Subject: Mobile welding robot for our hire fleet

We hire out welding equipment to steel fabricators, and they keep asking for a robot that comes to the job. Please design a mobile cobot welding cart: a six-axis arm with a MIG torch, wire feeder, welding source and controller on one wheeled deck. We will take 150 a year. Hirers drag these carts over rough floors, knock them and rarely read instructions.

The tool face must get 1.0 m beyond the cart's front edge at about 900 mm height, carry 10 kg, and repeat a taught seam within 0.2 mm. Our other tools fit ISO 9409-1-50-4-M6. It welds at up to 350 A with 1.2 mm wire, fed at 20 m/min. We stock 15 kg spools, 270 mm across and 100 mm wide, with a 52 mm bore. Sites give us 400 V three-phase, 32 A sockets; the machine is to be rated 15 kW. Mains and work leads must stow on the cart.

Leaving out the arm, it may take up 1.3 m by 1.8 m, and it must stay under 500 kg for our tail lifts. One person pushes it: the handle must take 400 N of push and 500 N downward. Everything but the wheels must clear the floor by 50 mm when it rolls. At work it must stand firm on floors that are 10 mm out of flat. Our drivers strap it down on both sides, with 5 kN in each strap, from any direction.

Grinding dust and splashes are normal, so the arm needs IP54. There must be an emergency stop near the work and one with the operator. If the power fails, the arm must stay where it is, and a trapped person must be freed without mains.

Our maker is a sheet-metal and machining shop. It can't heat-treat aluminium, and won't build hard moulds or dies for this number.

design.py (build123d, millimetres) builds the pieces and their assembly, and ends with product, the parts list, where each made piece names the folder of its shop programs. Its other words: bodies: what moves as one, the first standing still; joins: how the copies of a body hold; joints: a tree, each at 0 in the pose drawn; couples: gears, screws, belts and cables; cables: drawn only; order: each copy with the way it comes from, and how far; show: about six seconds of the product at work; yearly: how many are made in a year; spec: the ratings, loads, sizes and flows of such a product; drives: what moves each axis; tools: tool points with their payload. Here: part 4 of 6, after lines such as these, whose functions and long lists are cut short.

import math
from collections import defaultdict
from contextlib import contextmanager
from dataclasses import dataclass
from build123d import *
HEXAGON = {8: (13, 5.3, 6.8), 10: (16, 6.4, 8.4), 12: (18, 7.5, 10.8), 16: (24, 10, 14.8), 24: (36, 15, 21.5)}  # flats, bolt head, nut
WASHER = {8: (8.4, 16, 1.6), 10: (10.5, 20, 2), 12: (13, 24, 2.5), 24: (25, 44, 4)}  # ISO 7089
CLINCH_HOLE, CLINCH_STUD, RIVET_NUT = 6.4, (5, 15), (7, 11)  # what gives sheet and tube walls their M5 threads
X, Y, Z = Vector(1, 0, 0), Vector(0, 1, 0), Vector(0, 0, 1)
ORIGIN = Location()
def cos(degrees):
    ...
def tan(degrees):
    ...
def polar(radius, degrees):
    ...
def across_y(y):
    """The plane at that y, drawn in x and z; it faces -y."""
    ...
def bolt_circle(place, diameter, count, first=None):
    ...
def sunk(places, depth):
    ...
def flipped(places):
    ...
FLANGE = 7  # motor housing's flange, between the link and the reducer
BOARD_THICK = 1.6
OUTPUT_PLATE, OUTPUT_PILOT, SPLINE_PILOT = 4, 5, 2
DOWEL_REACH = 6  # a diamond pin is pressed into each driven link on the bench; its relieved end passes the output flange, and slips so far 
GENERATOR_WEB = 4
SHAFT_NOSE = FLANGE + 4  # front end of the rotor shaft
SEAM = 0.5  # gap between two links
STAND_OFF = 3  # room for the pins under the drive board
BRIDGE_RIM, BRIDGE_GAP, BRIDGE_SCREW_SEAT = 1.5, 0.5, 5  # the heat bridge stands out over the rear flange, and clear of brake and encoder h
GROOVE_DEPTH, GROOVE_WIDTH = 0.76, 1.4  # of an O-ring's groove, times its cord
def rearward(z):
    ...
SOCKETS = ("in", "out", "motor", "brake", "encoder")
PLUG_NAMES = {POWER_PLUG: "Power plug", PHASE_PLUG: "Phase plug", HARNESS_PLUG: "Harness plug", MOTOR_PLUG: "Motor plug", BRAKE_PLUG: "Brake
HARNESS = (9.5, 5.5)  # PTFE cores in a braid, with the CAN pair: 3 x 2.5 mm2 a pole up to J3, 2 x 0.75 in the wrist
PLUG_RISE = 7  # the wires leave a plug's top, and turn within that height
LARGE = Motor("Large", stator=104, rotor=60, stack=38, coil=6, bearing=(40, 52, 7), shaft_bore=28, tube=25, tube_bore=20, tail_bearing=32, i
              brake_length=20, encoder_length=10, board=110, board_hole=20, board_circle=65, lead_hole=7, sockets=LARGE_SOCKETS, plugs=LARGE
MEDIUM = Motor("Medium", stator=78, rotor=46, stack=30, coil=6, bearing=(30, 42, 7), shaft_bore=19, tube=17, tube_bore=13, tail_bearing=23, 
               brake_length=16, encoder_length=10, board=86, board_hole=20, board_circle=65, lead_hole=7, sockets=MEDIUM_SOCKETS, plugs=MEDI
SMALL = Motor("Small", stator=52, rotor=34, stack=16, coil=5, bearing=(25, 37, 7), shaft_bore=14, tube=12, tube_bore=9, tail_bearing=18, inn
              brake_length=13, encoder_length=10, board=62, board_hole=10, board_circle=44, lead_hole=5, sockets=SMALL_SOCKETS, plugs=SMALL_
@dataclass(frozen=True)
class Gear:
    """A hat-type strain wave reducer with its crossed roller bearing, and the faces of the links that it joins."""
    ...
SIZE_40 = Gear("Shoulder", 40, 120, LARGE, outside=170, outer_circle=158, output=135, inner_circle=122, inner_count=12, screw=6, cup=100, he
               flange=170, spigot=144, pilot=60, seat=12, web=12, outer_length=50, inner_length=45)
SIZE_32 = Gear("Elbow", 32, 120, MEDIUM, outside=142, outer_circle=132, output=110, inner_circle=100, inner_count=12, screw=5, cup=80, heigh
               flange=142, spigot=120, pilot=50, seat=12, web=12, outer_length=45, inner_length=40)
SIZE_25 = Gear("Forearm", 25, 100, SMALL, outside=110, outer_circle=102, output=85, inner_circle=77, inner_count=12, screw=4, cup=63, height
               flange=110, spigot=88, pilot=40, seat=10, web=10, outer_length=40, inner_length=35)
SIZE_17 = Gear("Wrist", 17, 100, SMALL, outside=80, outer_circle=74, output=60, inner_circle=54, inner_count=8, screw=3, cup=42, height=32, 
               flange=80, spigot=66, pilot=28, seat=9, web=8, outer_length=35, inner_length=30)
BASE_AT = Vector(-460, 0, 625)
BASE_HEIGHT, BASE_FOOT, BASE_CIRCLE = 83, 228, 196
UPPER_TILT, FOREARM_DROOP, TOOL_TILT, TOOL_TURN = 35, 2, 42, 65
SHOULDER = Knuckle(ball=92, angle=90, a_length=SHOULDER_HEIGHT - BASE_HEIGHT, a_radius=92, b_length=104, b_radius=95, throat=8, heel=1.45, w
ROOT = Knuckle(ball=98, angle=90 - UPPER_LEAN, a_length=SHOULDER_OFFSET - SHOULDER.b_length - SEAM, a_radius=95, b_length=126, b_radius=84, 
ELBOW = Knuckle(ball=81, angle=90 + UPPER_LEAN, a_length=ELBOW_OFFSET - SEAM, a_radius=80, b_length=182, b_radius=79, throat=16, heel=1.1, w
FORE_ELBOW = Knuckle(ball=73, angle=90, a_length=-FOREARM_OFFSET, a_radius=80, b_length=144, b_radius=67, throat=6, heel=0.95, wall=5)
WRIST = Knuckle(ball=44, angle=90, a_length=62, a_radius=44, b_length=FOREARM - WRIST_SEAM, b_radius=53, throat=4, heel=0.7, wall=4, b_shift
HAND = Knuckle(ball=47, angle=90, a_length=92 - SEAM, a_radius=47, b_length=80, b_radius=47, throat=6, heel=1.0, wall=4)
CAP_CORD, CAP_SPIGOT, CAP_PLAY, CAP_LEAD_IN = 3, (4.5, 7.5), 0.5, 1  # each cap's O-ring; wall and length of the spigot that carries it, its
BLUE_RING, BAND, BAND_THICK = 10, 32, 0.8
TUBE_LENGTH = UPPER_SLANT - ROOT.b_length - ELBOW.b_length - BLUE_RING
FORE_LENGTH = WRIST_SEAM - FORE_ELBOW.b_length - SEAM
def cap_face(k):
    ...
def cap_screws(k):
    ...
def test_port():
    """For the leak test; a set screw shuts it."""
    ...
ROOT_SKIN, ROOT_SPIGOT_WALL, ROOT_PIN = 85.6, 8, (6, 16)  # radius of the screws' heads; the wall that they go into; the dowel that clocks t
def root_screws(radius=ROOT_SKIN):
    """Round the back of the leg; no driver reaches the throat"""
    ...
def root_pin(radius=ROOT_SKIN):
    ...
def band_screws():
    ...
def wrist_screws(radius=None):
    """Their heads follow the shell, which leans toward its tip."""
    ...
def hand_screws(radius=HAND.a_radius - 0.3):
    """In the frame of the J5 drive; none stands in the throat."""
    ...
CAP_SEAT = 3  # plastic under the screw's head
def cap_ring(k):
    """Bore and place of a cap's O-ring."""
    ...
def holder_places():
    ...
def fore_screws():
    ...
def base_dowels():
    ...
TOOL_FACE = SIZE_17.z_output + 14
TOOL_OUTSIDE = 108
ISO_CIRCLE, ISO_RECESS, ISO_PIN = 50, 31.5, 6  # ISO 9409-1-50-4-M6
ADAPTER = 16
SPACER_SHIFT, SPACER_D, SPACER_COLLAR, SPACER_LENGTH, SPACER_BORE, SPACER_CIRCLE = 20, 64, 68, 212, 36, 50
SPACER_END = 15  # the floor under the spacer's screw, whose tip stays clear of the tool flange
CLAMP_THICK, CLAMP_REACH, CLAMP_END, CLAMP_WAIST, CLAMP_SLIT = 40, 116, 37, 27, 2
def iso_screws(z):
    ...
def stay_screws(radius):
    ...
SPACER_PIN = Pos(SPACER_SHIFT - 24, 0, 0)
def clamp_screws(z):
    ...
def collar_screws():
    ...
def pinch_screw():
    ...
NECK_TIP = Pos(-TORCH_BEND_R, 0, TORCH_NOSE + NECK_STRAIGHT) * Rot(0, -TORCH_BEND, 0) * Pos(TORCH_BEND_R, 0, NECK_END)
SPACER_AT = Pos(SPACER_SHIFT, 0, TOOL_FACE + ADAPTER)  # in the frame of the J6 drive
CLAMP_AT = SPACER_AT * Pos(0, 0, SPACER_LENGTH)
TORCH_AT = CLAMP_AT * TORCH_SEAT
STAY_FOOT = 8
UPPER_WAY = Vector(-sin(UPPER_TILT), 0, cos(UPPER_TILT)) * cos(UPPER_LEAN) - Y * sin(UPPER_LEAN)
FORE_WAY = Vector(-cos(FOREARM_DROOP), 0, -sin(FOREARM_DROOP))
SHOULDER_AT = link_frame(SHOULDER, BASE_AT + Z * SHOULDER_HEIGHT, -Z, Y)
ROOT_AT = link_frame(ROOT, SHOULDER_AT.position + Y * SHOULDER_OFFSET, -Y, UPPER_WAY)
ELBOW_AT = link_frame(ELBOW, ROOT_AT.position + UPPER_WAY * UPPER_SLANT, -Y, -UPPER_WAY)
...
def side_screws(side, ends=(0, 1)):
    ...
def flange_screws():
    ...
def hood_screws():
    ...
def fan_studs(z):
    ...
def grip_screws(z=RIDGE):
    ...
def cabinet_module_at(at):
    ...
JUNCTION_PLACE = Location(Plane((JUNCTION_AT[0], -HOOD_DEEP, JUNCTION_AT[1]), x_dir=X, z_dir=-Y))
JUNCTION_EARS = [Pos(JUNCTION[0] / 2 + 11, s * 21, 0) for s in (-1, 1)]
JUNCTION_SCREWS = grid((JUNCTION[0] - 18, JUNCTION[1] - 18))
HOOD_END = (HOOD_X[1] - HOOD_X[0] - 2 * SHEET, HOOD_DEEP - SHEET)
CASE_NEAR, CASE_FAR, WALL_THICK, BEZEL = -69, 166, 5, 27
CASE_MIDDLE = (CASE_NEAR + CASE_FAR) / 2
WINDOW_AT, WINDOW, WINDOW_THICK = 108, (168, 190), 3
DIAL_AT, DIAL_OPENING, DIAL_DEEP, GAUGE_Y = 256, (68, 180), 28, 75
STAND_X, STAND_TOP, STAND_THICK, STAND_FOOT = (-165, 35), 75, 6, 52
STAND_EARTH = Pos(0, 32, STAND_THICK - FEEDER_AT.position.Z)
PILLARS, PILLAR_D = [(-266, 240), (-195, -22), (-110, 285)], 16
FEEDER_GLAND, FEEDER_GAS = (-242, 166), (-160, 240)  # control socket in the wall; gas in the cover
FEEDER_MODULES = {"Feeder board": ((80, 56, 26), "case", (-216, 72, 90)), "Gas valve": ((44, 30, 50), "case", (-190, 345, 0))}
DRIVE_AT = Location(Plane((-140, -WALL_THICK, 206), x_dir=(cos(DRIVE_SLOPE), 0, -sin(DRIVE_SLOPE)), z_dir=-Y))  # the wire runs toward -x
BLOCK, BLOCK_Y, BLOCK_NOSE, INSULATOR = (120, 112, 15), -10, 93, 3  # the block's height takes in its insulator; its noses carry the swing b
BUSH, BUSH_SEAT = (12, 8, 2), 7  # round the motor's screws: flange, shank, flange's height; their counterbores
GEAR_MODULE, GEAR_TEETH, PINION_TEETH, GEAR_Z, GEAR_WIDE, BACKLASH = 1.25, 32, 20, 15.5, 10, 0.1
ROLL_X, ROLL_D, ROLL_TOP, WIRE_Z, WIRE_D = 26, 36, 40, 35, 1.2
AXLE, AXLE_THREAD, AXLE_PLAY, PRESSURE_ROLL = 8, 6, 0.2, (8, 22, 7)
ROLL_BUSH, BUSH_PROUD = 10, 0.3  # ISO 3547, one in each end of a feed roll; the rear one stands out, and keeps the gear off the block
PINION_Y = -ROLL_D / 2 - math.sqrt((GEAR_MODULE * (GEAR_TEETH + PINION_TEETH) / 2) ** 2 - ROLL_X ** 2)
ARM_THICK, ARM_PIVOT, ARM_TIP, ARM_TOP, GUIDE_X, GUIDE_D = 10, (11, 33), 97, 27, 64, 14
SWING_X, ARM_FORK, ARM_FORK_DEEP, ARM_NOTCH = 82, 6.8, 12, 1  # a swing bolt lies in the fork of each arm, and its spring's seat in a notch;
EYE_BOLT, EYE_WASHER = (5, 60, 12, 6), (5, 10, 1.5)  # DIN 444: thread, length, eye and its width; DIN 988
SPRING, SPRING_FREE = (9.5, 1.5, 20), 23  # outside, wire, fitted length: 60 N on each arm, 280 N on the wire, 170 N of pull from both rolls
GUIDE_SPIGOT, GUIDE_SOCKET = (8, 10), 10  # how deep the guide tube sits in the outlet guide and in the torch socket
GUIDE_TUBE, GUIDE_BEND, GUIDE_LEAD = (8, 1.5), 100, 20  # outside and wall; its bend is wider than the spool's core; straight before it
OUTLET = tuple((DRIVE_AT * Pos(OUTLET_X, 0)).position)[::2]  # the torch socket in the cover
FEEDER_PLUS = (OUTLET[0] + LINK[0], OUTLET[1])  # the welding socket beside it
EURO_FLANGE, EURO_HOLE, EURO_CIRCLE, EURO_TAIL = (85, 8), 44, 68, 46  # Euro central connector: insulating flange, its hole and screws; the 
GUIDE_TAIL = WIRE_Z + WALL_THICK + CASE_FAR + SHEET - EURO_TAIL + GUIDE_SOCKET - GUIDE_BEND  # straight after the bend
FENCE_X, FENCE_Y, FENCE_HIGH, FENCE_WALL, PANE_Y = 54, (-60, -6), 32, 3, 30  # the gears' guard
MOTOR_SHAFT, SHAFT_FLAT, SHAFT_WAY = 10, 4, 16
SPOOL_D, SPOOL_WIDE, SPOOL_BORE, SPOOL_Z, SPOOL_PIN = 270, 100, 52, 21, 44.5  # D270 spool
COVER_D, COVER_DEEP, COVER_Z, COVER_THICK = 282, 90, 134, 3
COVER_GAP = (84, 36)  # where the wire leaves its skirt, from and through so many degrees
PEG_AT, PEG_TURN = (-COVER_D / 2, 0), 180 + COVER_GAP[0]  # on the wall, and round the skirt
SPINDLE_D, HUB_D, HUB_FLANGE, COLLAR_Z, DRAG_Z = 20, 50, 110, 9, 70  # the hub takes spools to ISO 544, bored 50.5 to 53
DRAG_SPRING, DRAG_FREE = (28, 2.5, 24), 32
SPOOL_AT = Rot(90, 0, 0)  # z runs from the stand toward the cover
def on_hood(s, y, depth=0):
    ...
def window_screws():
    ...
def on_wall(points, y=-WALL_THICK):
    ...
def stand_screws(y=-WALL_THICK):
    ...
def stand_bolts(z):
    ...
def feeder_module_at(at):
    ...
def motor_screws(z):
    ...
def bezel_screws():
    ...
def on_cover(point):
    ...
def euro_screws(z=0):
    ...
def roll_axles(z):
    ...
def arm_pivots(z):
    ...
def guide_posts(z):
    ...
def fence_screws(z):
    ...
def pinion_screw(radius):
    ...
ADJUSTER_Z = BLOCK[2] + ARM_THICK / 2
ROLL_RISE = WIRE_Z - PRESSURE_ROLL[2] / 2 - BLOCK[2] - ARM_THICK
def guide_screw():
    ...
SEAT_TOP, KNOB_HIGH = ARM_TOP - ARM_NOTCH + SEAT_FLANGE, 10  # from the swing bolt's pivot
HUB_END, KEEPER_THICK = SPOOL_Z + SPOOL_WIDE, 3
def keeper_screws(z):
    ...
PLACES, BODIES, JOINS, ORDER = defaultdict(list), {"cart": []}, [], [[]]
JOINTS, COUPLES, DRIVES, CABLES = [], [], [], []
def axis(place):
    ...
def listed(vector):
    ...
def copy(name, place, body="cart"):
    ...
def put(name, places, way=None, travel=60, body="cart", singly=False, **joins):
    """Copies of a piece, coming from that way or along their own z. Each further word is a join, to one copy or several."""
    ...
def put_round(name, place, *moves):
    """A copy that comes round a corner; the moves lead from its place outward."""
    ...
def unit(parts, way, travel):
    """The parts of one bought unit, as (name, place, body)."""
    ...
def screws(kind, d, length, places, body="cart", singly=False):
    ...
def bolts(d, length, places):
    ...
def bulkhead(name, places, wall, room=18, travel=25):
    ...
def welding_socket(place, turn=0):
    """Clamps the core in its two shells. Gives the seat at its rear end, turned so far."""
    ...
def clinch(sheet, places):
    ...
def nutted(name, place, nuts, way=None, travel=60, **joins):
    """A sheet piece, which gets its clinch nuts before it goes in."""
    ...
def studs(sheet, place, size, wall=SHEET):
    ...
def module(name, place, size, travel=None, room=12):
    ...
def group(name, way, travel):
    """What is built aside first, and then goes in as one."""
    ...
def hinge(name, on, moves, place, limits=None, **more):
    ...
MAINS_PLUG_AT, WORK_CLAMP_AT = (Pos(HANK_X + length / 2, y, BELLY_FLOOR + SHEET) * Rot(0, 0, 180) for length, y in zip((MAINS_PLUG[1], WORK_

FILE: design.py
def lay_chassis():
    at, under = DECK_AT, -Z
    deck = put("Deck", at)
    middle = RAIL_BOTTOM + RAIL_HIGH / 2
    rails = put("Deck rail", [at * rail_at(side) for side in (-1, 1)], under, weld=deck)
    for side, rail in zip((-1, 1), rails):
        put("Rail cap", at * rail_at(side) * Pos(0, 0, -TUBE_GAUGE), -X, 20, weld=rail)
    span = RAIL_Y - RAIL_WIDE / 2
    members = put("Cross member", [at * Pos(x, -span, middle) * ALONG_Y for x in CROSS_X], under, 70, weld=[deck, *rails])
    rims = [put(name, at * Pos(0, 0, -DECK_THICK), under, weld=deck) for name in ("Front rim", "Rear rim")]
    feet, brackets = [Pos(CENTRE_FOOT_X, 0)], []
    for side, rail in zip((-1, 1), rails):
        y, turn = side * (RAIL_Y + RAIL_WIDE / 2), Rot(0, 0, 90 + 90 * side)
        for x in FOOT_X:
            brackets.append(at * Pos(x, y, BRACKET_FLOOR) * turn)
            put("Foot bracket", brackets[-1], Y * side, 170, weld=[rail, rims[x > 0]])
        put("Lashing lug", at * Pos(LUG_X + side * LUG_THICK / 2, y, -DECK_THICK) * turn, under, LUG_HIGH + 10, weld=[rail, deck, rims[0]])
        put("Caster pad", [at * Pos(x, side * RAIL_Y, RAIL_BOTTOM - CASTER_PAD) for x in CASTER_X.values()], under, weld=rail)
        feet += [Pos(x, side * FOOT_Y) for x in FOOT_X]
    put("Centre bracket", at * Pos(CENTRE_FOOT_X, 0, BRACKET_FLOOR), under, 90, weld=members[2])
    tray = nutted("Belly tray", at, hatch_screws(-1) + hatch_screws(1) + belly_screws(), under, 100, weld=rails)
    put("Earth stud", moved(at, DECK_EARTHS), travel=10, weld=deck)
    put("Edge guard", at * Pos(BELLY_TO, 0, BELLY_FLOOR), X, 12, clamp=tray)
    screws("Button screw", 5, 8, moved(at, belly_screws()))
    heads = [bracket * bracket_bolt()[0] for bracket in brackets]
    screws("Bolt", 8, 20, heads)
    put("Lock nut M8", flipped(sunk(heads, BRACKET_THICK)), travel=20, singly=True)
    put("Mains plug", at * MAINS_PLUG_AT, -X, 300, rests=tray)
    put("Work clamp", at * WORK_CLAMP_AT, -X, 300, rests=tray)
    for rail, side in zip(rails, (-1, 1)):
        put("Rail plug", at * Pos(RAIL_TO, side * RAIL_Y, middle) * ALONG_X, travel=16, press=rail)
        ends = hatch_screws(side)
        put("Belly hatch", at * Location(Plane((ends[0].position + ends[1].position) / 2, x_dir=X, z_dir=Y * side)), travel=10)
        screws("Button screw", 5, 8, sunk(moved(at, ends), -SHEET))
    put("Deck grommet", [at * place for place in (PEDESTAL_AT, supply_way())], travel=15, snap=deck)
    put("Wear strip", at * Pos(*STRIP[:2]), travel=10, glue=deck)
    for kind, x in CASTER_X.items():
        for side, label in ((-1, "near"), (1, "far")):
            place, wheel = Pos(x, side * RAIL_Y), f"{label} {kind} wheel"
            if kind == "rigid":
                carrier, hub = "cart", place * Pos(0, 0, WHEEL_D / 2) * ALONG_Y
                unit([("Rigid fork", place), ("Rigid wheel", hub, wheel)], under, 40)
            else:
                carrier, hub = f"{label} fork", place * Pos(CASTER_TRAIL, 0, WHEEL_D / 2) * ALONG_Y
                unit([("Swivel plate", place), ("Swivel fork", place, carrier), ("Brake pedal", place, carrier), ("Pedal tread", place, carrier), ("Swivel wheel", hub, wheel)], under, 40)
                hinge(f"{label} swivel", "cart", carrier, place * Pos(0, 0, CASTER_HEIGHT - 20))
            hinge(wheel, carrier, wheel, hub)
            put("Bolt M10x16", flipped(moved(place, grid(CASTER_BOLTS, CASTER_HEIGHT - CASTER_PLATE[2]))), travel=95, singly=True)
    floor = DECK_HEIGHT + BRACKET_FLOOR
    for k, place in enumerate(feet):
        kind = "Levelling" if k else "Centre"
        put("Washer M24", place * Pos(0, 0, floor + BRACKET_THICK), Z if k else X, 60)
        put("Nut M24", place * Pos(0, 0, floor + BRACKET_THICK + WASHER[FOOT_THREAD][2]), Z if k else X, 60)
        with group(f"foot {k + 1}", under, 70):
            unit([(f"{kind} foot", place), (f"{kind} foot rubber", place)], Z, 10)
            put("Nut M24", place * Pos(0, 0, floor - HEXAGON[FOOT_THREAD][2]), travel=80)
    spares = [at * Pos(*spot) for spot in SPARE_BOLTS]
    put("Washer M12", spares, travel=10)
    put("Nut M12", sunk(spares, -WASHER[12][2]), travel=15)
    screws("Bolt", 12, 20, sunk(spares, -WASHER[12][2] - HEXAGON[12][2]))


def lay_pedestal():
    at = DECK_AT * PEDESTAL_AT
    with group("pedestal", Z, 60):
        foot = put("Pedestal foot", at)
        shell = at * Pos(0, 0, FOOT_PLATE)
        near = put("Pedestal shell", shell, weld=foot)
        behind = shell * Rot(0, 0, 180)
        far = put("Pedestal far shell", behind, Y, weld=[foot, near])
        put("Pedestal cap", shell * Pos(0, 0, PEDESTAL_SHELL), weld=[near, far])
        put("Earth stud", at * PEDESTAL_EARTH, travel=10, weld=foot)
    for name, place in zip(BUTTONS, moved(behind, button_places())):
        put(name, place, travel=40)
        put_round("Button ring", flipped(sunk([place], PEDESTAL_WALL))[0], -axis(place) * 100, Vector(0, -BUTTON_Y, 0), Z * 220)
    bolts(12, 45, moved(at, pedestal_bolts(FOOT_PLATE)))
    put("Lock nut M12", flipped(moved(at, pedestal_bolts(-DECK_THICK))), travel=25)


def shut_pedestal():
    """Once the arm is bolted down, it is plugged in through the hand hole."""
    put_round("Base plug", PLACES["Base socket"][0], -Z * 100, Y * 220)
    hatch = DECK_AT * PEDESTAL_AT * Pos(0, 0, FOOT_PLATE) * on_pedestal(180, 0, HAND_HOLE_Z)
    put("Pedestal hatch", hatch, travel=10)
    screws("Button screw", 5, 8, sunk(moved(hatch, HAND_HOLE_SCREWS), -SHEET))


# ---------------------------------------------------------------- rack, source, cabinet
RACK = DECK_AT * RACK_AT
SOURCE = RACK * SOURCE_AT
CABINET_IN_PLACE = RACK * CABINET_AT
PENDANT_AT = RACK * Pos(PENDANT_POST_X + POST[0] / 2, PENDANT_Y, PENDANT_Z)


def lay_rack():
    at, top = RACK, RACK_Z - BAR / 2
    with group("rack", Z, 60):
        main = put("Main post", at * MAIN_POST_AT)
        near = put("End rail", at * Pos(BAR, BAR / 2, top) * ALONG_X, -X, weld=main)
        kick = put("Kick rail", at * Pos(BAR, 1.5 * BAR, RACK_FOOT[2] + KICK_HIGH / 2) * ALONG_X, -X, weld=main)
        bearer = put("End rail", at * Pos(BAR, 1.5 * BAR, BEARER_TOP - BAR / 2) * ALONG_X, -X, weld=main)
        front = put("Front post", at * FRONT_POSTS_AT[0], -X, weld=[near, kick, bearer])
        left = put("Front rail", at * Pos(BAR / 2, FRONT_POST[1], top) * ALONG_Y, Y, weld=front)
        right = put("Rear rail", at * REAR_RAIL_AT, Y, weld=main)
        cross = put("Cross rail", [at * Pos(BAR, y, top) * ALONG_X for y in CROSS_RAILS], Z, weld=[left, right])
        far_front = put("Front post", at * FRONT_POSTS_AT[1], Y, weld=left)
        rear = put("Rear post", at * REAR_POST_AT, Y, weld=right)
        far = put("Far rail", at * FAR_RAIL_AT, Y, weld=[far_front, rear])
        bearer = put("End rail", at * Pos(BAR, RACK_Y - BAR / 2, BEARER_TOP - BAR / 2) * ALONG_X, Y, weld=[far_front, rear])
        put("Bearer leg", at * Pos(LEG_X, RACK_Y - BAR / 2, 0), Y, weld=bearer)
        for foot, post in zip(rack_feet(), (main, rear, front, far_front)):
            put("Rack foot", at * foot, -Z, weld=post)
        shelf = put("Shelf", at * Pos(0, 0, RACK_Z), weld=[near, cross[0]])
        put("Shelf gusset", [at * Pos(x, 0, RACK_Z) for x in (SHELF_X[0], SHELF_X[1] - SHELF_THICK)], -Y, 80, weld=[shelf, near])
        corner = at * Pos(RACK_X - UPRIGHT[0] / 2, UPRIGHT_Y, RACK_Z)
        sole = put("Upright foot", corner, weld=[rear, right, far])
        column = put("Handle upright", corner * Pos(0, 0, UPRIGHT_FOOT), weld=sole)
        put("Earth stud", at * RACK_EARTH, travel=10, weld=right)
        post = put("Pendant post", at * Pos(PENDANT_POST_X, CROSS_RAILS[1], RACK_Z), weld=cross[1])
        put("Pendant cradle", PENDANT_AT, X, weld=post)
        brace = put("Handle brace", at * BRACE_AT, X, weld=column)
        root = at * HANDLE_POST_AT
        stand = put("Handle post", root, weld=far)
        put("Lead hook", at * HOOK_AT, -Y, 30, weld=stand)
        handle = put("Handle tube", at * Pos(HANDLE_X[0], HANDLE_Y, HANDLE_Z) * ALONG_X, Z, weld=[brace, stand])
    bolts(8, 20, moved(at, rack_bolts(RACK_FOOT[2])))
    for tube, places in ((main, panel_screws("main") + source_screws("main")), (rear, panel_screws("rear")), (right, panel_screws("rail")), (front, source_screws("front")),
                         (far, guard_screws("rail")), (stand, guard_screws("handle"))):
        put("Rivet nut M5", moved(at, places), travel=15, crimp=tube)
    put("Main post plug", at * MAIN_POST_AT * Pos(0, 0, POST_LENGTH), travel=20, press=main)
    for place, tube in zip(FRONT_POSTS_AT, (front, far_front)):
        put("Front post plug", at * place * Pos(0, 0, POST_LENGTH), travel=20, press=tube)
    put("Handle cap", at * Pos(HANDLE_X[1], HANDLE_Y, HANDLE_Z) * ALONG_X, travel=20, press=handle)
    put("Post plug", root * Pos(0, 0, HANDLE_POST_LENGTH), travel=20, press=stand)
    put("Upright plug", corner * Pos(0, 0, UPRIGHT_FOOT + UPRIGHT_LENGTH), travel=20, press=column)
    put("Post plug", at * Pos(PENDANT_POST_X, CROSS_RAILS[1], RACK_Z + PENDANT_POST_LENGTH), travel=20, press=post)

def lay_cabinet():
    at, (wide, deep, _) = CABINET_IN_PLACE, CABINET
    with group("cabinet", Z, 30):
        floor = put("Cabinet floor", at)
        studs(floor, at * BUFFER_AT, BUFFER, CABINET_FLOOR)
        put("Earth stud", at * CABINET_EARTH, travel=10, weld=floor)
        fan = at * CABINET_FAN_AT
        with group("cabinet front", -Y, 60):
            front = put("Cabinet front", at, weld=floor)
            clinch(front, moved(at, flange_screws() + hood_screws() + port_screws()))
            put("Clinch stud M5x15", moved(fan, fan_studs(-SHEET)), -Y, CLINCH_STUD[1] + 2, press=front)
        rear = at * Pos(wide, deep, 0) * Rot(0, 0, 180)
        back = nutted("Cabinet back", rear, flange_screws(), Y, weld=floor)
        nutted("Cabinet lid", at, grip_screws(), weld=[front, back])
        put("Cabinet grip", at, travel=10)
        screws("Button screw", 5, 12, moved(at, grip_screws(RIDGE + GRIP_THICK)))
        for name, place in [("Cabinet fan", fan)] + [("Lock nut M5", stud) for stud in moved(fan, fan_studs(MODULE_FOOT))]:
            put_round(name, place, Y * 2 * CABINET_FAN[1], X * wide)
        for name, place in [("Buffer supply", at * BUFFER_AT)] + [("Lock nut M5", stud) for stud in moved(at * BUFFER_AT, module_screws(BUFFER))]:
            put_round(name, place, Z * 20, X * wide)
        bulkhead("Panel socket", moved(at, on_end_wall(FRONT_SOCKETS)), SHEET, CABINET_FLANGE + 1)
        put("Port cover", moved(at, ports()), travel=10)
        screws("Button screw", 5, 8, sunk(moved(at, port_screws()), -SHEET))
        with group("filter hood", -Y, 30):
            hood = put("Filter hood", at)
            clinch(hood, moved(at * JUNCTION_PLACE, JUNCTION_EARS))
            put("Grille frame", at * Location(across_y(-HOOD_DEEP)) * Pos(*GRILLE_AT), travel=10, weld=hood)
            middle = (HOOD_X[0] + HOOD_X[1]) / 2
            put("Hood end", [at * Pos(middle, -HOOD_END[1] / 2, z) for z in (HOOD_Z[0], HOOD_Z[1] - SHEET)], Y, weld=hood)
            put("Filter mat", at * Pos(middle, -HOOD_END[1] / 2, HOOD_Z[0] + SHEET), Y)
        screws("Button screw", 5, 8, sunk(moved(at, hood_screws()), -SHEET))
        bulkhead("Service socket", moved(at, on_end_wall([SERVICE_SOCKET])), SHEET, CABINET_FLANGE + 1)
        for key, spot in BACK_SOCKETS.items():
            bulkhead(BACK_SOCKET_NAMES.get(key, "Panel socket"), moved(rear, on_end_wall([spot])), SHEET, CABINET_FLANGE + 1)
        put("Rubber mount", moved(at, cabinet_feet(-MOUNT[1])), -Z, 25)
        put("Lock nut M8", moved(at, cabinet_feet(CABINET_FLOOR)), travel=18, singly=True)
        box = at * JUNCTION_PLACE
        put("Junction box", box, travel=10)
        screws("Button screw", 5, 10, sunk(moved(box, JUNCTION_EARS), -MODULE_FOOT))
        put("Junction lid", box * Pos(0, 0, JUNCTION[2]), travel=10)
        screws("Button screw", 5, 10, sunk(moved(box, JUNCTION_SCREWS), -JUNCTION[2] - SHEET))
        with group("mounting side", -X, 160):
            side = put("Cabinet mounting side", at)
            for size, _, spot in CABINET_MODULES.values():
                studs(side, at * cabinet_module_at(spot), size)
            for name, (size, _, spot) in CABINET_MODULES.items():
                module(name, at * cabinet_module_at(spot), size)
        screws("Button screw", 5, 8, sunk(moved(at, side_screws(-1)), -SHEET))
        with group("socket side", X, 40):
            put("Cabinet socket side", at)
            socket, inlet = (at * on_socket_side(spot) for spot in (ARM_SOCKET, GAS_INLET))
            put("Arm socket", socket, travel=25)
            screws("Button screw", 4, 12, sunk(moved(socket, ARM_SOCKET_SCREWS), -SHEET))
            unit([("Gas inlet", inlet), ("Gas inlet cap", inlet)], X, 25)
            put("Bulkhead nut", flipped(sunk([inlet], SHEET)), travel=18)
        screws("Button screw", 5, 8, sunk(moved(at, side_screws(1)), -SHEET))
    put("Bolt M8x12", flipped(moved(at, cabinet_feet(-MOUNT[1] - SHELF_THICK))), travel=60, singly=True)


def lay_source():
    at = SOURCE
    with group("source", -Y, SOURCE_LONG + 40):
        cover = put("Source cover", at)
        nutted("Source front", at, grille_screws() + ear_screws(), -Y, weld=cover)
        for end in moved(at, grille_ends()):
            with group(f"grille end {len(PLACES['Grille end']) + 1}", -axis(end), 30):
                clinch(put("Grille end", end), moved(end, grille_end_screws()))
        screws("Button screw", 5, 8, moved(at, grille_corners() + ear_screws()))
        screws("Button screw", 3, 6, moved(at, edge_screws()))
        back = at * Location(Plane((0, SOURCE_LONG - SHEET, SOURCE_HIGH / 2), x_dir=-X, z_dir=Y))
        put("Source back", back, weld=cover)
        for key, spot in SOURCE_SOCKETS.items():
            place = back * Pos(*spot, SHEET)
            if key in LUG_TURNS:
                seat = welding_socket(place, LUG_TURNS[key])
                put("Welding lug", seat, travel=10)
                put_round(f"Bolt M{WELD_BOLT[0]}x16", sunk([seat], -LINK[2])[0], axis(seat) * 60, -Z * SOURCE_HIGH)
            else:
                bulkhead("Mains socket" if key == "mains" else "Panel socket", [place], SHEET)
        with group("source tray", -Z, SOURCE_HIGH):
            tray = put("Source tray", at)
            clinch(tray, moved(at, source_case_screws()))
            for size, _, spot in SOURCE_MODULES.values():
                studs(tray, at * source_module_at(spot), size)
            put("Source baffle", at, travel=30, weld=tray)
            put("Earth stud", at * SOURCE_EARTH, travel=30, weld=tray)
            for name, (size, _, spot) in SOURCE_MODULES.items():
                module(name, at * source_module_at(spot), size)
        screws("Button screw", 5, 8, sunk(moved(at, source_case_screws()), -SHEET))
        put("Grille thumb screw", moved(at, grille_screws()), travel=15)
    screws("Button screw", 5, 16, sunk(moved(RACK, source_screws()), -SHEET))


def lay_panels():
    at = RACK
    put("Guard panel", at, Y, 40)
    screws("Button screw", 5, 16, sunk(moved(at, guard_screws()), -GUARD_THICK))
    bolts(8, 16, moved(at, guard_bolts(GUARD_THICK)))
    with group("rear panel", -Y, PANEL_Y[1] + 100):
        panel = put("Rear panel", at)
        studs(panel, at * FUSES_AT, FUSE_BLOCK)
        put("Earth stud", at * PANEL_EARTH, travel=10, weld=panel)
        box = nutted("Mains box", at, mains_screws(), X, weld=panel)
        x, z = RACK_X + SHEET + MAINS_END[0] / 2, sum(MAINS_Z) / 2
        ends = [at * Location(Plane((x, y, z), x_dir=X, z_dir=-Y)) for y in (MAINS_Y[0] + SHEET, MAINS_Y[1], MAINS_Y[1] + SHEET)]
        put("Mains box near end", ends[0], weld=box)
        nutted("Mains box far end", ends[1], flipped(CHEEK_SCREWS), Y, weld=box)
        for key, (_, lead) in PANEL_GLANDS.items():
            bulkhead(f"Cable gland {lead}", [at * panel_gland(key)], SHEET, 60)
        put("Inlet grommet", flipped(sunk(moved(at, mains_inlets()), SHEET)), travel=10, snap=box)
        put("Mains box cheek", ends[2], Y, 10)
        screws("Button screw", 5, 8, flipped(moved(ends[2], CHEEK_SCREWS)))
        module("Fuse block", at * FUSES_AT, FUSE_BLOCK, 60, 55)
        switch = at * upright(MAINS_X, *SWITCH_AT)
        put("Main switch", switch, travel=50)
        screws("Button screw", 5, 10, sunk(moved(switch, SWITCH_SCREWS), -MODULE_FOOT))
    screws("Button screw", 5, 16, sunk(moved(at, panel_screws()), -SHEET))
    put("Rivet nut M5", at * PANEL_TIE, travel=15, crimp=panel)
    screws("Button screw", 5, 12, [at * PANEL_TIE])
    for name, cover in (("Grey cover", GREY_COVER), ("Red cover", RED_COVER)):
        put(name, at * upright(MAINS_X, *cover[:2]), travel=10)
        screws("Button screw", 5, 8, sunk(moved(at, cover_screws(cover)), -SHEET))
    place = PENDANT_AT * Pos(2 * SHEET + 0.5, 0, 0)
    pendant = unit([("Teach pendant", place), ("Pendant screen", place), ("Emergency stop button", place * Pos(PENDANT[0] / 2, -35, PENDANT[2]))], Z, 220)
    JOINS.append([pendant[0], "Pendant cradle-1", "rests"])


# ---------------------------------------------------------------- wire feeder
FEEDER = DECK_AT * FEEDER_AT
DRIVE = FEEDER * DRIVE_AT
SPOOL = FEEDER * SPOOL_AT
PINION_TURN = -90  # its flat looks away from the rolls


def meshed(side):
    """How far a feed roll is turned, so that its teeth lie in the pinion's gaps."""
    line = math.degrees(math.atan2(-ROLL_D / 2 - PINION_Y, side * ROLL_X))
    return line + 180 + (line - PINION_TURN) * PINION_TEETH / GEAR_TEETH + 180 / GEAR_TEETH


def lay_wire_drive():
    at, top, out = DRIVE, BLOCK[2], axis(DRIVE)
    shaft = at * Pos(0, PINION_Y) * Rot(0, 0, PINION_TURN)
    motor = unit([("Feed motor", at), ("Feed motor shaft", shaft, "feed pinion")], -out, 180)
    put("Block insulator", at, travel=90)
    with group("drive block", out, 90):
        rolls = lay_rolls()
    screws("Cap screw", 5, 25, moved(at, motor_screws(top - BUSH_SEAT + BUSH[2])))
    put_round("Guide tube", at, Plane(at).x_dir * -(GUIDE_SOCKET + 1), out * (GUIDE_BEND + GUIDE_TAIL + 50))
    screws("Set screw", 4, 6, moved(at * guide_posts(top)[0], guide_screw()))
    pinion = put("Feed pinion", shaft, travel=40, body="feed pinion")
    screws("Set screw", 4, 6, moved(shaft, pinion_screw(SHAFT_FLAT + 6)), "feed pinion")
    put("Gear fence", at * Pos(0, 0, top))
    put("Gear pane", at * Pos(0, 0, top + FENCE_HIGH), travel=30)
    screws("Button screw", 5, 45, moved(at, fence_screws(top + FENCE_HIGH + WINDOW_THICK)))
    hinge("wire feed", "cart", "feed pinion", shaft * Pos(0, 0, -10))
    DRIVES.append({"joint": "wire feed", "by": motor, "rated": 3, "peak": 8, "speed": 2100})  # 24 m of wire a minute
    for body, roll in rolls.items():
        COUPLES.insert(0, {"follows": body, "drive": "wire feed", "ratio": -PINION_TEETH / GEAR_TEETH, "between": [roll, pinion]})


def lay_rolls():
    at, top, out, rolls = DRIVE, BLOCK[2], axis(DRIVE), {}
    block = put("Drive block", at)
    put("Insulating bush", moved(at, motor_screws(top - BUSH_SEAT)), travel=20)
    put("Middle guide", at * guide_posts(top)[1], travel=30, glue=block)
    put("Outlet guide", at * guide_posts(top)[0], travel=30, glue=block)
    put("Inlet guide", at * guide_posts(top)[2], travel=30, glue=block)
    for side, label, axle, pivot in zip((-1, 1), ("outlet", "inlet"), roll_axles(0), arm_pivots(top)):
        body, place = f"{label} roll", at * axle * Rot(0, 0, meshed(side))
        with group(body, out, 40):
            roll = rolls[body] = put("Feed roll", place, body=body)
            put("Roll bush", moved(place, [Pos(0, 0, ROLL_TOP), rearward(GEAR_Z - BUSH_PROUD)]), travel=15, body=body, press=roll)
        put("Roll axle", at * axle * Pos(0, 0, top), travel=45)
        hinge(body, "cart", body, at * axle * Pos(0, 0, WIRE_Z))
        seat = at * Pos(side * ROLL_X, PRESSURE_ROLL[1] / 2, top + ARM_THICK)
        race, idler = seat * Pos(0, 0, ROLL_RISE), f"{label} pressure roll"
        put("Pressure arm", at * Pos(0, 0, ADJUSTER_Z) * Rot(0, 90 - 90 * side, 0), out, 40)
        put("Arm pivot washer", at * pivot * Pos(0, 0, ARM_THICK), travel=20)
        put("Arm pivot", at * pivot, travel=30)
        put("Roll spacer", seat, travel=20)
        _, outer = unit([("Pressure roll inner ring", race), ("Pressure roll outer ring", race, idler)], out, 20)
        screws("Cap screw", 6, 20, [race * Pos(0, 0, PRESSURE_ROLL[2])])
        hinge(idler, "cart", idler, race)
        COUPLES.append({"follows": idler, "drive": body, "between": [outer, roll], "friction": True})
        foot, swing = at * Pos(side * SWING_X, 0, top), at * Pos(side * SWING_X, 0, ADJUSTER_Z) * ALONG_Y
        put("Swing bolt washer", foot, travel=20)
        put("Swing bolt", swing, Plane(at).x_dir * side, 30)
        put("Swing bolt pivot", foot, travel=20)
        put("Spring seat", swing, travel=EYE_BOLT[1])
        put("Pressure spring", swing * Pos(0, 0, SEAT_TOP), travel=40)
        put("Pressure knob", swing * Pos(0, 0, SEAT_TOP + SPRING[2]), travel=20)
    return rolls


def lay_feeder():
    at = FEEDER
    put("Earth stud", at * STAND_EARTH, travel=10, weld=put("Feeder stand", at))
    bolts(8, 16, moved(at, stand_bolts(STAND_THICK)))
    with group("feeder", Z, 160):
        wall = put("Feeder wall", at)
        back = put("Feeder back", at, -X, 80, weld=wall)
        hood = nutted("Feeder hood", at, window_screws(), Z, 80, weld=[wall, back])
        nutted("Feeder bezel", at, bezel_screws(), -Y, weld=[back, hood])
        dial = at * on_hood(DIAL_AT, CASE_MIDDLE, SHEET)
        put("Dial panel", dial, Y, 240, weld=hood)
        gauge = dial * Pos(0, GAUGE_Y - CASE_MIDDLE, SHEET - DIAL_DEEP)
        unit([("Gas gauge", gauge), ("Gas gauge dial", gauge)], axis(gauge), 50)
        put("Bulkhead nut", flipped(sunk([gauge], SHEET)), travel=16)
        for name, (size, _, spot) in FEEDER_MODULES.items():
            put(name, at * feeder_module_at(spot), travel=180)
            screws("Button screw", 5, 10, moved(at * feeder_module_at(spot), module_screws(size)), singly=True)
        bulkhead("Panel socket", moved(at, on_wall([FEEDER_GLAND])), WALL_THICK, 180, 100)
        lay_wire_drive()
        put("Feeder pillar", [at * Pos(x, 0, z) * ALONG_Y for x, z in PILLARS], travel=180)
        screws("Button screw", 5, 12, moved(at, on_wall(PILLARS)))
        with group("feeder cover", Y, EURO_TAIL + 10):
            euro = at * on_cover(OUTLET)
            clinch(put("Feeder cover", at), moved(euro, euro_screws()))
            unit([("Torch socket", euro), ("Torch socket flange", euro)], Y, EURO_TAIL + 5)
            screws("Button screw", 5, 16, moved(euro, euro_screws(EURO_FLANGE[1])))
            put("Torch plug", euro, travel=25)
            bulkhead("Gas union", [at * on_cover(FEEDER_GAS)], SHEET)
            seat = welding_socket(at * on_cover(FEEDER_PLUS), 180)
            put("Welding link", seat, travel=25)
            screws("Bolt", WELD_BOLT[0], 16, sunk([seat], -LINK[2]))
            put("Bulkhead nut", seat * Pos(LINK[0], 0, LINK[2]), travel=18)
        screws("Button screw", 5, 10, [at * on_cover(pillar) for pillar in PILLARS])
        put("Feeder window", at * on_hood(WINDOW_AT, CASE_MIDDLE), travel=10)
        screws("Button screw", 5, 8, sunk(moved(at, window_screws()), -WINDOW_THICK))
        *heads, knob = moved(at, bezel_screws())
        screws("Button screw", 5, 8, heads)
        put("Bezel knob", knob, travel=15)
        put("Cover peg", moved(at, on_wall([PEG_AT])), travel=15)
    screws("Button screw", 6, 12, moved(at, stand_screws()))
    at = SPOOL
    put("Spool spindle", at, travel=40)
    put("Nut M16", at * rearward(-STAND_THICK), travel=22)
    lining = put("Drag washer", at, travel=160)
    hub = put("Spool hub", at, travel=160, body="spool")
    put("Spool drive pin", at * Pos(SPOOL_PIN, 0, COLLAR_Z + 2), travel=30, body="spool", press=hub)
    put("Thrust washer", at * Pos(0, 0, DRAG_Z), travel=90)
    put("Drag spring", at * Pos(0, 0, DRAG_Z + 2), travel=90)
    put("Spring washer", at * Pos(0, 0, DRAG_Z + 2 + DRAG_SPRING[2]), travel=70)
    put("Lock nut M12", at * Pos(0, 0, DRAG_Z + 4.5 + DRAG_SPRING[2]), travel=60)
    unit([("Wire spool", at * Pos(0, 0, SPOOL_Z), "spool"), ("Wire coil", at * Pos(0, 0, SPOOL_Z), "spool")], -Y, 140)
    put("Spool keeper", at * Pos(0, 0, HUB_END), travel=40, body="spool")
    screws("Button screw", 4, 12, moved(at, keeper_screws(HUB_END + KEEPER_THICK)), "spool")
    put("Thin nut M12", [at * Pos(0, 0, COVER_Z - COVER_THICK - 6)], travel=30)
    with group("spool cover", -Y, 120):
        cover = at * rearward(COVER_Z) * Rot(0, 0, -COVER_GAP[0])
        put("Cover skirt", cover, glue=put("Spool cover", cover))
    put("Star knob", at * Pos(0, 0, COVER_Z), travel=25)
    hinge("spool", "cart", "spool", at * Pos(0, 0, 40), holds_by=[lining, hub])


# ---------------------------------------------------------------- arm
@dataclass(frozen=True)
class Axis6:
    """One of the arm's six axes: the frames of its drive on the carrying and on the driven link."""
    name: str
    gear: Gear
    host: str
    fixed: Location
    driven: str
    output: Location
    limits: tuple
    rated: float
    peak: float
    speed: float
    inverted: bool = False  # the drive rides on the link that moves


HALF_TURN = Rot(0, 0, 180)  # so that the harness plugs of every board look into the link's other leg
BASE_FRAME = Location(Plane(BASE_AT + Z * BASE_HEIGHT, x_dir=Y, z_dir=-Z))
FORE_HUB_AT, ELBOW_BEND = FORE_TUBE_AT * Pos(0, 0, -SEAM), 90 + FOREARM_DROOP - UPPER_TILT
WRIST_BEND = 90 - FOREARM_DROOP - TOOL_TILT
# Lasting torque is at most the motor's times the ratio at 75%, and under the reducer's limit for its average; the peak stays under the reducer's repeated peak.
J1 = Axis6("J1 base", SIZE_40, "shoulder", SHOULDER_AT * SHOULDER.end("A"), "cart", BASE_FRAME, (-180, 180), 178, 433, 120, True)
J2 = Axis6("J2 shoulder", SIZE_40, "shoulder", SHOULDER_AT * SHOULDER.end("B") * HALF_TURN, "upper arm", ROOT_AT * ROOT.driven(), (UPPER_TILT - 180, UPPER_TILT + 180), 420, 800, 120)
J3 = Axis6("J3 elbow", SIZE_32, "elbow", FORE_ELBOW_AT * FORE_ELBOW.end("A"), "upper arm", ELBOW_AT * ELBOW.driven(), (-ELBOW_BEND - 270, 270 - ELBOW_BEND), 195, 450, 180, True)
J4 = Axis6("J4 roll", SIZE_25, "elbow", FORE_ELBOW_AT * FORE_ELBOW.end("B") * HALF_TURN, "forearm", FORE_HUB_AT, (-190, 190), 40, 70, 180)
J5 = Axis6("J5 bend", SIZE_17, "forearm", WRIST_AT * WRIST.end("A"), "wrist", HAND_AT * HAND.driven(), (WRIST_BEND - 180, WRIST_BEND + 180), 40, 70, 180)
J6 = Axis6("J6 flange", SIZE_17, "wrist", HAND_AT * HAND.end("B") * HALF_TURN, "flange", TOOL_AT, (-225, 225), 40, 70, 180)
AXES = (J1, J2, J3, J4, J5, J6)
COUPLING, COUPLING_AT = (24, 14, 44), ELBOW_AT * ELBOW.end("B", ELBOW.b_length - 2)  # joins J2's lead to J3's, under the elbow's cap
DOWEL_LENGTH = {3: 16, 4: 20, 5: 20, 6: 20}
BRIDGE_SCREWS = {LARGE: 35, MEDIUM: 30}  # through heat bridge and rear flange


def board_frame(j):
    return j.fixed * rearward(j.gear.motor.z_board)


def lay_drive(j):
    """Builds a joint's drive on the bench, sets it into its link and screws it down. It is changed as a whole, with its board, by parting that joint."""
    g, m, at, out = j.gear, j.gear.motor, j.fixed, axis(j.fixed)
    host, rotor, size, kind = j.host, f"{j.name[:2]} rotor", f"Size {g.size}", m.name
    with group(f"{j.name[:2]} drive", out, 30 - m.z_board):
        housing = put(f"{g.name} motor housing", at, body=host)
        put(f"{kind} wave washer", at, -out, 75, host)
        rings = lambda z: [(f"{kind} bearing inner ring", at * Pos(0, 0, z), rotor), (f"{kind} bearing outer ring", at * Pos(0, 0, z), host)]
        front, preloaded = unit(rings(m.z_web), -out, 75)
        JOINS.append([preloaded, housing, "glue"])  # retaining compound, which sets under the wave washer's load
        stator = put(f"{kind} stator", at, -out, 70, host, glue=housing)
        with group(f"{j.name[:2]} shaft", -out, 90):
            shaft = put(f"{kind} rotor shaft", at, body=rotor)
            magnets = put(f"{kind} rotor", at, -out, 100, rotor, glue=shaft)
            tail = at * Pos(0, 0, m.z_tail)
            steady, nested = unit([(f"{kind} tail bearing inner ring", tail, j.driven), (f"{kind} tail bearing outer ring", tail, rotor)], -out, 15)
            JOINS.append([nested, shaft, "press"])
            rear, located = unit(rings(m.z_rear_bearing), -out, 50)
            JOINS.extend([inner, shaft, "press"] for inner in (front, rear))
        put(f"{kind} shaft seal", at, out, 15, host, press=housing)
        put(f"{kind} rear flange", at, -out, 50, host, press=located)
        if m is SMALL:
            screws("Cap screw", 3, 12, moved(at, m.rear_screws()), host)
        _, disc = unit([(f"{kind} brake", at, host), (f"{kind} brake disc", at, rotor)], -out, 40)
        JOINS.append([disc, shaft, "glue"])
        screws("Cap screw", 3, 12, moved(at, m.brake_screws()), host)
        if m is not SMALL:
            bridge = put(f"{kind} heat bridge", at, -out, 40, host)
            screws("Cap screw", 3, BRIDGE_SCREWS[m], moved(at, m.rear_screws(m.z_bridge + BRIDGE_SCREW_SEAT)), host)
            put(f"{kind} gap pad", at, -out, 10, host, glue=bridge)
        put(f"{kind} motor encoder ring", at, -out, 10, rotor, glue=shaft)
        put(f"O-ring {g.hat_ring}x{g.cord}", at * Pos(0, 0, FLANGE + GROOVE_DEPTH * g.cord / 2), out, 15, host)
        hat, generator, *_, spline = unit([(f"{size} flexspline", at, host), (f"{g.name} wave generator", at, rotor), (f"{size} output bearing outer ring", at, host),
                                           (f"{size} output bearing inner ring", j.output, j.driven), (f"{size} circular spline", j.output, j.driven)], out, 20)
        screws("Cap screw", 3, 10, moved(at, m.nose_screws(SHAFT_NOSE + GENERATOR_WEB)), rotor)
        put(f"{kind} inner seal", at * Pos(0, 0, g.z_generator), out, 15, rotor, press=generator)
        put(f"O-ring {g.spline_ring}x{g.cord}", j.output * Pos(0, 0, g.z_spline - GROOVE_DEPTH * g.cord / 2), out, 15, j.driven)
        with group(f"{j.name[:2]} output", out, g.z_output - m.z_tube + 10):
            flange = put(f"{g.name} output flange", j.output, body=j.driven)
            tube = put(f"{g.name} output tube", j.output, -out, 15, j.driven, press=flange)
            JOINS.append([steady, tube, "glue"])  # retaining compound
            if j is not J6:
                put(f"{g.name} harness liner", j.output, out, g.z_output - m.z_tube + 10, j.driven, glue=tube)
        put(f"{kind} output encoder ring", j.output, -out, 10, j.driven, glue=tube)
        put(f"{kind} encoder head", at, -out, 15, host)
        board = put(f"{kind} drive board", board_frame(j), -out, 10, host)
        for (x, y, turn), shape in zip(m.sockets, m.plugs):
            put(PLUG_NAMES[shape], board_frame(j) * Pos(x, y, BOARD_THICK) * Rot(0, 0, turn), travel=10, body=host, solder=board)
        screws("Cap screw", 3, 16, moved(at, m.board_screws(m.z_board - BOARD_THICK)), host)
        if j is not J6:
            put("Small harness grip" if m is SMALL else "Large harness grip", board_frame(j), travel=10, body=host, press=board)
    screws("Cap screw", g.screw, g.outer_length, g.outer_screws(at * Pos(0, 0, g.z_race)), host)
    put(f"{g.name} joint seal", at, out, g.z_output + 10, host, press=housing)
    on, moves, place = (j.driven, host, at * Rot(180, 0, 0)) if j.inverted else (host, j.driven, at)
    hinge(j.name, on, moves, place, list(j.limits))
    hinge(rotor, host, rotor, at)
    COUPLES.append({"follows": rotor, "drive": j.name, "ratio": g.ratio + 1, "between": [generator, hat if j.inverted else spline], "unit": True})
    DRIVES.append({"joint": j.name, "by": [stator, magnets], "rated": j.rated, "peak": j.peak, "speed": j.speed, "brake": True})


def lay_output_pin(j, link):
    """It is pressed in before the link meets its drive, so that no bearing takes the force."""
    g, length = j.gear, DOWEL_LENGTH[j.gear.dowel]
    put(f"Diamond pin {g.dowel}x{length}", flipped(g.dowel_place(j.output * Pos(0, 0, g.z_spline - DOWEL_REACH + length))), travel=length + 5, body=j.driven, press=link)


def lay_output_screws(j):
    g = j.gear
    screws("Cap screw", g.screw, g.inner_length, g.inner_screws(j.output * Pos(0, 0, g.z_output + g.web)), j.driven)

def lay_cap(name, k, frame, body):
    (inside, seat), out = cap_ring(k), axis(frame * cap_face(k))
    with group(name.lower(), out, 20):
        put(name, frame, body=body)
        put(f"O-ring {inside}x{CAP_CORD}", frame * seat, -out, 10, body)
    put("Cap screw M4x10", sunk(moved(frame, cap_screws(k)), -CAP_SEAT), travel=50, body=body)


def lay_arm():
    """Every spigot between two links is bonded, and its screws only hold it while that sets: epoxy in the upper arm, and from J4 on a retaining compound that lets go when warmed, so that the drives can be changed."""
    plate = Pos(*BASE_AT) * Pos(0, 0, -TOP_PLATE)
    with group("arm foot", Z, 40):
        put("Shoulder", SHOULDER_AT, body="shoulder")
        screws("Set screw", 4, 6, moved(SHOULDER_AT, test_port()), "shoulder")
        lay_drive(J1)
        with group("pinned base", axis(BASE_FRAME), 80):
            base = put("Base", BASE_FRAME)
            lay_output_pin(J1, base)
            put("Dowel 8x20", sunk(moved(BASE_FRAME, base_dowels()), 12), travel=20, press=base)
        lay_output_screws(J1)
        with group("arm plate", -Z, 30):
            put("Arm plate", plate)
            put("Base socket", plate * rearward(0), travel=25)
            screws("Button screw", 4, 12, moved(plate * rearward(0), grid(BASE_SOCKET_SCREWS, BASE_SOCKET[2])))
        screws("Cap screw", 10, 25, sunk(bolt_circle(plate * rearward(0), BASE_CIRCLE, 4), 11))
    put("Cap screw M10x25", moved(plate, top_screws(TOP_PLATE - 11)), travel=45, singly=True)
    lay_drive(J2)
    body, collar = "upper arm", TUBE_AT * Pos(0, 0, TUBE_LENGTH)
    with group("upper arm", Y, 90):
        root = put("Arm root", ROOT_AT, body=body)
        lay_output_pin(J2, root)
        tube = put("Upper arm tube", TUBE_AT, travel=40, body=body, glue=root)
        put("Dowel 6x16", sunk(moved(ROOT_AT, root_pin()), ROOT_PIN[1]), travel=20, body=body, press=root)
        screws("Countersunk screw", 6, 20, moved(ROOT_AT, root_screws()), body)
        put("Blue ring", collar, body=body)
        with group("pinned elbow", UPPER_WAY, 50):
            elbow = put("Elbow", ELBOW_AT, body=body, glue=tube)
            lay_output_pin(J3, elbow)
        screws("Countersunk screw", 5, 16, moved(ELBOW_AT, band_screws()), body)
        band = copy("Cover band", collar * Pos(0, 0, BLUE_RING) * Rot(0, 0, 270), body)
        ORDER[-1].append({"put": [band], "in_place": "wound"})
        JOINS.append([band, elbow, "glue"])  # sprung on over the elbow and held by its tape
        put("Cable holder", moved(TUBE_AT, holder_places()), travel=12, body=body)
    lay_output_screws(J2)
    lay_cap("Root cap", ROOT, ROOT_AT, body)
    with group("elbow", -Y, 70):
        put("Forearm root", FORE_ELBOW_AT, body="elbow")
        lay_drive(J3)
        lay_drive(J4)
    lay_output_screws(J3)
    put("Harness coupling", COUPLING_AT, axis(ELBOW_AT * cap_face(ELBOW)), 80, body)
    lay_cap("Elbow cap", ELBOW, ELBOW_AT, body)
    lay_cap("Forearm cap", FORE_ELBOW, FORE_ELBOW_AT, "elbow")
    body = "forearm"
    with group("pinned forearm hub", axis(J4.output), 60):
        hub = put("Forearm hub", J4.output, body=body)
        lay_output_pin(J4, hub)
    lay_output_screws(J4)
    tube = put("Forearm tube", FORE_TUBE_AT, travel=110, body=body, glue=hub)
    screws("Countersunk screw", 5, 16, moved(FORE_TUBE_AT, fore_screws()), body)
    put("Wrist shell", WRIST_AT, FORE_WAY, 40, body, glue=tube)
    screws("Countersunk screw", 4, 12, moved(WRIST_AT, wrist_screws()), body)
    lay_drive(J5)
    body = "wrist"
    with group("pinned wrist hub", axis(J5.output), 30):
        hub = put("Wrist hub", J5.output, body=body)
        lay_output_pin(J5, hub)
    lay_output_screws(J5)
    put("Wrist housing", HAND_AT, Y, 70, body, glue=hub)
    screws("Countersunk screw", 4, 10, moved(J5.output, hand_screws()), body)
    lay_drive(J6)
    at, body = TOOL_AT, "flange"
    with group("pinned tool flange", axis(at), 60):
        flange = put("Tool flange", at, body=body)
        lay_output_pin(J6, flange)
        put("Flange diamond pin", at * Pos(ISO_CIRCLE / 2, 0, TOOL_FACE - 8), travel=15, body=body, press=flange)
    lay_output_screws(J6)
    with group("pinned adapter", axis(at), 15):
        adapter = put("Torch adapter", at * Pos(0, 0, TOOL_FACE), body=body)
        put("Dowel 5x16", at * Pos(0, 0, TOOL_FACE + ADAPTER - 8) * SPACER_PIN, travel=15, body=body, press=adapter)
    screws("Cap screw", 6, 20, moved(at, iso_screws(TOOL_FACE + ADAPTER - 7)), body)
    put("Torch spacer", at * SPACER_AT, travel=20, body=body)
    put("Cap screw M12x30", at * SPACER_AT * Pos(-8, 0, SPACER_END), travel=SPACER_LENGTH + 20, body=body)
    screws("Cap screw", 10, 12, moved(at * SPACER_AT, collar_screws()), body)
    torch = at * TORCH_AT
    with group("torch", axis(at), 60):
        clamp = put("Torch clamp", at * CLAMP_AT, body=body)
        tip = torch * NECK_TIP
        grip, *_ = unit([("Torch body", torch, body), ("Torch neck", torch, body), *((name, tip, body) for name in ("Gas nozzle", "Gas diffuser", "Contact tip"))], axis(torch), 380)
        screws("Cap screw", 6, 25, moved(at * CLAMP_AT, pinch_screw()), body)
        JOINS.append([clamp, grip, "clamp"])
        put("Torch stay", at, -axis(torch), 40, body)
    screws("Cap screw", 6, 45, moved(at * CLAMP_AT, clamp_screws(CLAMP_THICK - 8)), body)
    screws("Cap screw", 4, 16, moved(at, stay_screws(TOOL_OUTSIDE / 2 + STAY_FOOT - 2)), body)


lay_chassis()
lay_pedestal()
lay_rack()
lay_cabinet()
lay_source()
lay_feeder()
put("Arm power unit", DECK_AT * SUPPLY_AT, Y, 500)
bolts(8, 16, moved(DECK_AT * SUPPLY_AT, supply_bolts(SUPPLY_FOOT)))
put("Corrugated conduit", moved(DECK_AT, CONDUITS), travel=20)
lay_panels()
lay_arm()
shut_pedestal()


BLACK_CABLE, GREY_CABLE, ORANGE_CABLE, EARTH, HOSE = "black rubber", "grey plastic", "orange plastic", "#9ab820 plastic", "blue plastic"
PHASE_WIRES, PAIR = ("brown plastic", "black plastic", GREY_CABLE), ("red plastic", "black plastic")
LEADS = {"motor": (PHASE_WIRES, 3, 1.5), "brake": (PAIR, 1.2, 1.2), "encoder": ([GREY_CABLE], 2.5, 2.5)}  # wires, and their size on the large and the small board


def cable(d, finish, *corners, body="cart", frame=ORIGIN, bend=4):
    """Runs straight from corner to corner, in bends of up to so many diameters' radius. A body's name among the corners holds for those after it, and so does a number for their radius."""
    points, radii, radius = [], [], bend * d
    for corner in corners:
        if isinstance(corner, str):
            body = corner
        elif isinstance(corner, (int, float)):
            radius = corner
        else:
            points.append((body, corner if isinstance(corner, Vector) else spot(frame, *corner)))
            radii.append(radius)
    legs = [b - a for (_, a), (_, b) in zip(points, points[1:])]
    wanted = [0, *(r * tan(a.get_angle(b) / 2) for r, a, b in zip(radii[1:], legs, legs[1:])), 0]
    shares = [min(1, leg.length / (a + b or 1)) for leg, a, b in zip(legs, wanted, wanted[1:])]
    runs = [run * min(before, after) for run, before, after in zip(wanted, [1] + shares, shares + [1])]
    through, last = [], None
    for k, leg in enumerate(legs):
        way = leg.normalized()
        for carrier, at in ((points[k][0], points[k][1] + way * runs[k]), (points[k + 1][0], points[k + 1][1] - way * runs[k + 1])):
            if last is None or (at - last).length > 0.3:
                through.append([carrier, listed(at), listed(way)])
                last = at
    CABLES.append({"d": d, "finish": finish, "through": through})


def pair(frame, apart, *corners):
    """Plus and minus, side by side."""
    for k, finish in enumerate(PAIR):
        cable(1.6, finish, *(tuple(Vector(*corner) + Vector(*apart) * k) for corner in corners), frame=frame)


def spot(frame, x, y, z):
    return (frame * Pos(x, y, z)).position


def plug_at(j, socket, x=0, y=0, z=0):
    """Where the wires leave the top of a plug on the joint's board, or a place beside it."""
    m, k = j.gear.motor, SOCKETS.index(socket)
    return spot(board_frame(j), m.sockets[k][0] + x, m.sockets[k][1] + y, BOARD_THICK + m.plugs[k][2] + z)


def through_drive(j, socket):
    """From a plug through the grip and the output tube to the driven link. Between plug and grip the cores lie loose, and bend tighter than the braid."""
    over = plug_at(j, socket, z=PLUG_RISE if j.gear.motor is SMALL else 18)
    middle = spot(board_frame(j), 0, 0, (over - board_frame(j).position).dot(axis(board_frame(j))))
    return [j.host, plug_at(j, socket), over, middle, board_frame(j).position], [j.driven, spot(j.fixed, 0, 0, j.gear.z_output + OUTPUT_PILOT)]


def coil(frame, radius, z0, z1, turns):
    """Slack, laid round the frame's z."""
    return [spot(frame, *polar(radius, 90 * k), z0 + (z1 - z0) * k / (4 * turns)) for k in range(4 * turns + 1)]


def hank(frame, radius, pitch, turns):
    """A lead that is stowed in round turns about the frame's z. It comes and goes along y, on the side of +x."""
    return [radius, *(spot(frame, *polar(radius / cos(45), 45 + 90 * k), pitch * k / 4) for k in range(4 * turns))]


def lay_arm_cables():
    # Where a drive's leads pass its rear flange and brake they lie in a glass sleeve, which isn't drawn
    for j in AXES:
        m, board = j.gear.motor, board_frame(j)
        for lead, z in (("motor", m.z_stator - m.stack - m.coil), ("brake", m.z_encoder), ("encoder", m.z_board + STAND_OFF)):
            start, end = (j.fixed * m.lead_way(lead, z)).position, plug_at(j, lead)
            up, (wires, *sizes) = axis(board), LEADS[lead]
            over, d = end + up * PLUG_RISE, sizes[m is SMALL]
            corner = start + up * (over - start).dot(up)
            on = (over - corner).normalized()
            for k, finish in enumerate(wires):
                aside, inward = polar(0.6 * d * (len(wires) > 1), 360 * k / len(wires))
                shift = up.cross(on) * aside
                cable(d, finish, start + shift + on * inward, corner + shift + (on - up) * inward, over + shift - (on + up) * inward, end + shift - on * inward, body=j.host)
    trunk, wrist = HARNESS
    lead = lambda d, j, socket, *onward: cable(d, BLACK_CABLE, *(corner for part in through_drive(j, socket) for corner in part), *onward)
    way, under, plate = supply_way().position, DECK_HEIGHT + RAIL_BOTTOM - 12, BASE_AT - Z * TOP_PLATE
    cable(trunk, BLACK_CABLE, *arm_loop(0), (way.X, way.Y + 10, 748), (way.X, way.Y + 10, under), (BASE_AT.X, way.Y + 10, under), (BASE_AT.X, 0, under), (BASE_AT.X, 0, DECK_HEIGHT + 45),
          *coil(Pos(BASE_AT.X, 0, DECK_HEIGHT), 75, 70, 150, 1), plate - Z * 120, plate - Z * 70)  # its slack lets the plug come out through the hand hole
    stop, release = (spot(DECK_AT * PEDESTAL_AT * Pos(0, 0, FOOT_PLATE) * HALF_TURN * place, 0, 0, -36) for place in button_places())
    x, inner = BASE_AT.X - 16, release + X * 16
    cable(7, GREY_CABLE, cabinet_socket("pedestal"), cabinet_socket("pedestal", 56), (550, 190, 775), (550, way.Y + 5, 722), (way.X + 17, way.Y + 5, 722), (way.X + 17, way.Y + 5, under - 12), (x, way.Y - 8, under - 12), (x, 0, under - 12),
          (x, 0, DECK_HEIGHT + 30), (x - 70, 70, DECK_HEIGHT + 45), (x - 70, 75, release.Z - 50), (inner.X + 14, 70, release.Z - 20), inner + X * 8, release)
    cable(4, GREY_CABLE, release + Z * 6, inner + Z * 6, stop + X * 16, stop)
    lead(trunk, J1, "in", plate + Z * 16)
    # The next drive is plugged in before it is set into its link; the slack for that then lies behind its board.
    behind = [spot(board_frame(J2), *at) for at in ((-52, 58, 42), (-58, -8, 40), (-20, -40, 36), (45, -28, 40), (62, 30, 44), (30, 62, 62), (4, 40, 62))]
    cable(trunk, BLACK_CABLE, plug_at(J1, "out"), plug_at(J1, "out", z=26), *behind, plug_at(J2, "in"), body="shoulder")
    lead(trunk, J2, "out", ROOT_AT.position, *coil(TUBE_AT, 45, 80, 320, 1), spot(COUPLING_AT, 0, 0, 110), spot(COUPLING_AT, 0, 0, COUPLING[2]))
    lead(trunk, J3, "in", spot(ELBOW_AT, 30, 0, 0), spot(COUPLING_AT, 0, 0, -45), COUPLING_AT.position)
    cable(wrist, BLACK_CABLE, plug_at(J3, "out"), plug_at(J3, "out", z=PLUG_RISE), (-20, 46, 27), (23, 50, 22), plug_at(J4, "in", z=PLUG_RISE), plug_at(J4, "in"), body="elbow", frame=FORE_ELBOW_AT)
    lead(wrist, J4, "out", spot(FORE_TUBE_AT, 0, 0, 85), *coil(FORE_TUBE_AT, 36, 115, 235, 2), spot(FORE_TUBE_AT, 0, 0, FORE_LENGTH + 60), plug_at(J5, "in", y=40, z=PLUG_RISE), plug_at(J5, "in", z=PLUG_RISE), plug_at(J5, "in"))
    lead(wrist, J5, "out", *(spot(board_frame(J6), *at) for at in ((0, 36, 12), (-24, 18, 24), (-22, -20, 28), (22, -20, 28), (24, 14, 28), (0, 23, 28))), plug_at(J6, "in"))


def arm_loop(k):
    """The two cables from the arm socket: a loop, then along the rear panel's ledge."""
    x, y, z = spot(CABINET_IN_PLACE, CABINET[0] + 19, ARM_SOCKET[0], ARM_SOCKET[1] - 50)
    return [(x, y + 14 * k - 7, z), (x + 4, y - 45 + 12 * k, z - 60), (x + 6, y - 30 + 12 * k, 742 + 11 * k), (x + 6, -110, 752 + 11 * k), (x + 6, -30, 760 + 11 * k),
            (x + 6, 255, 748 + 11 * k), (560, 255, 748 + 11 * k)]
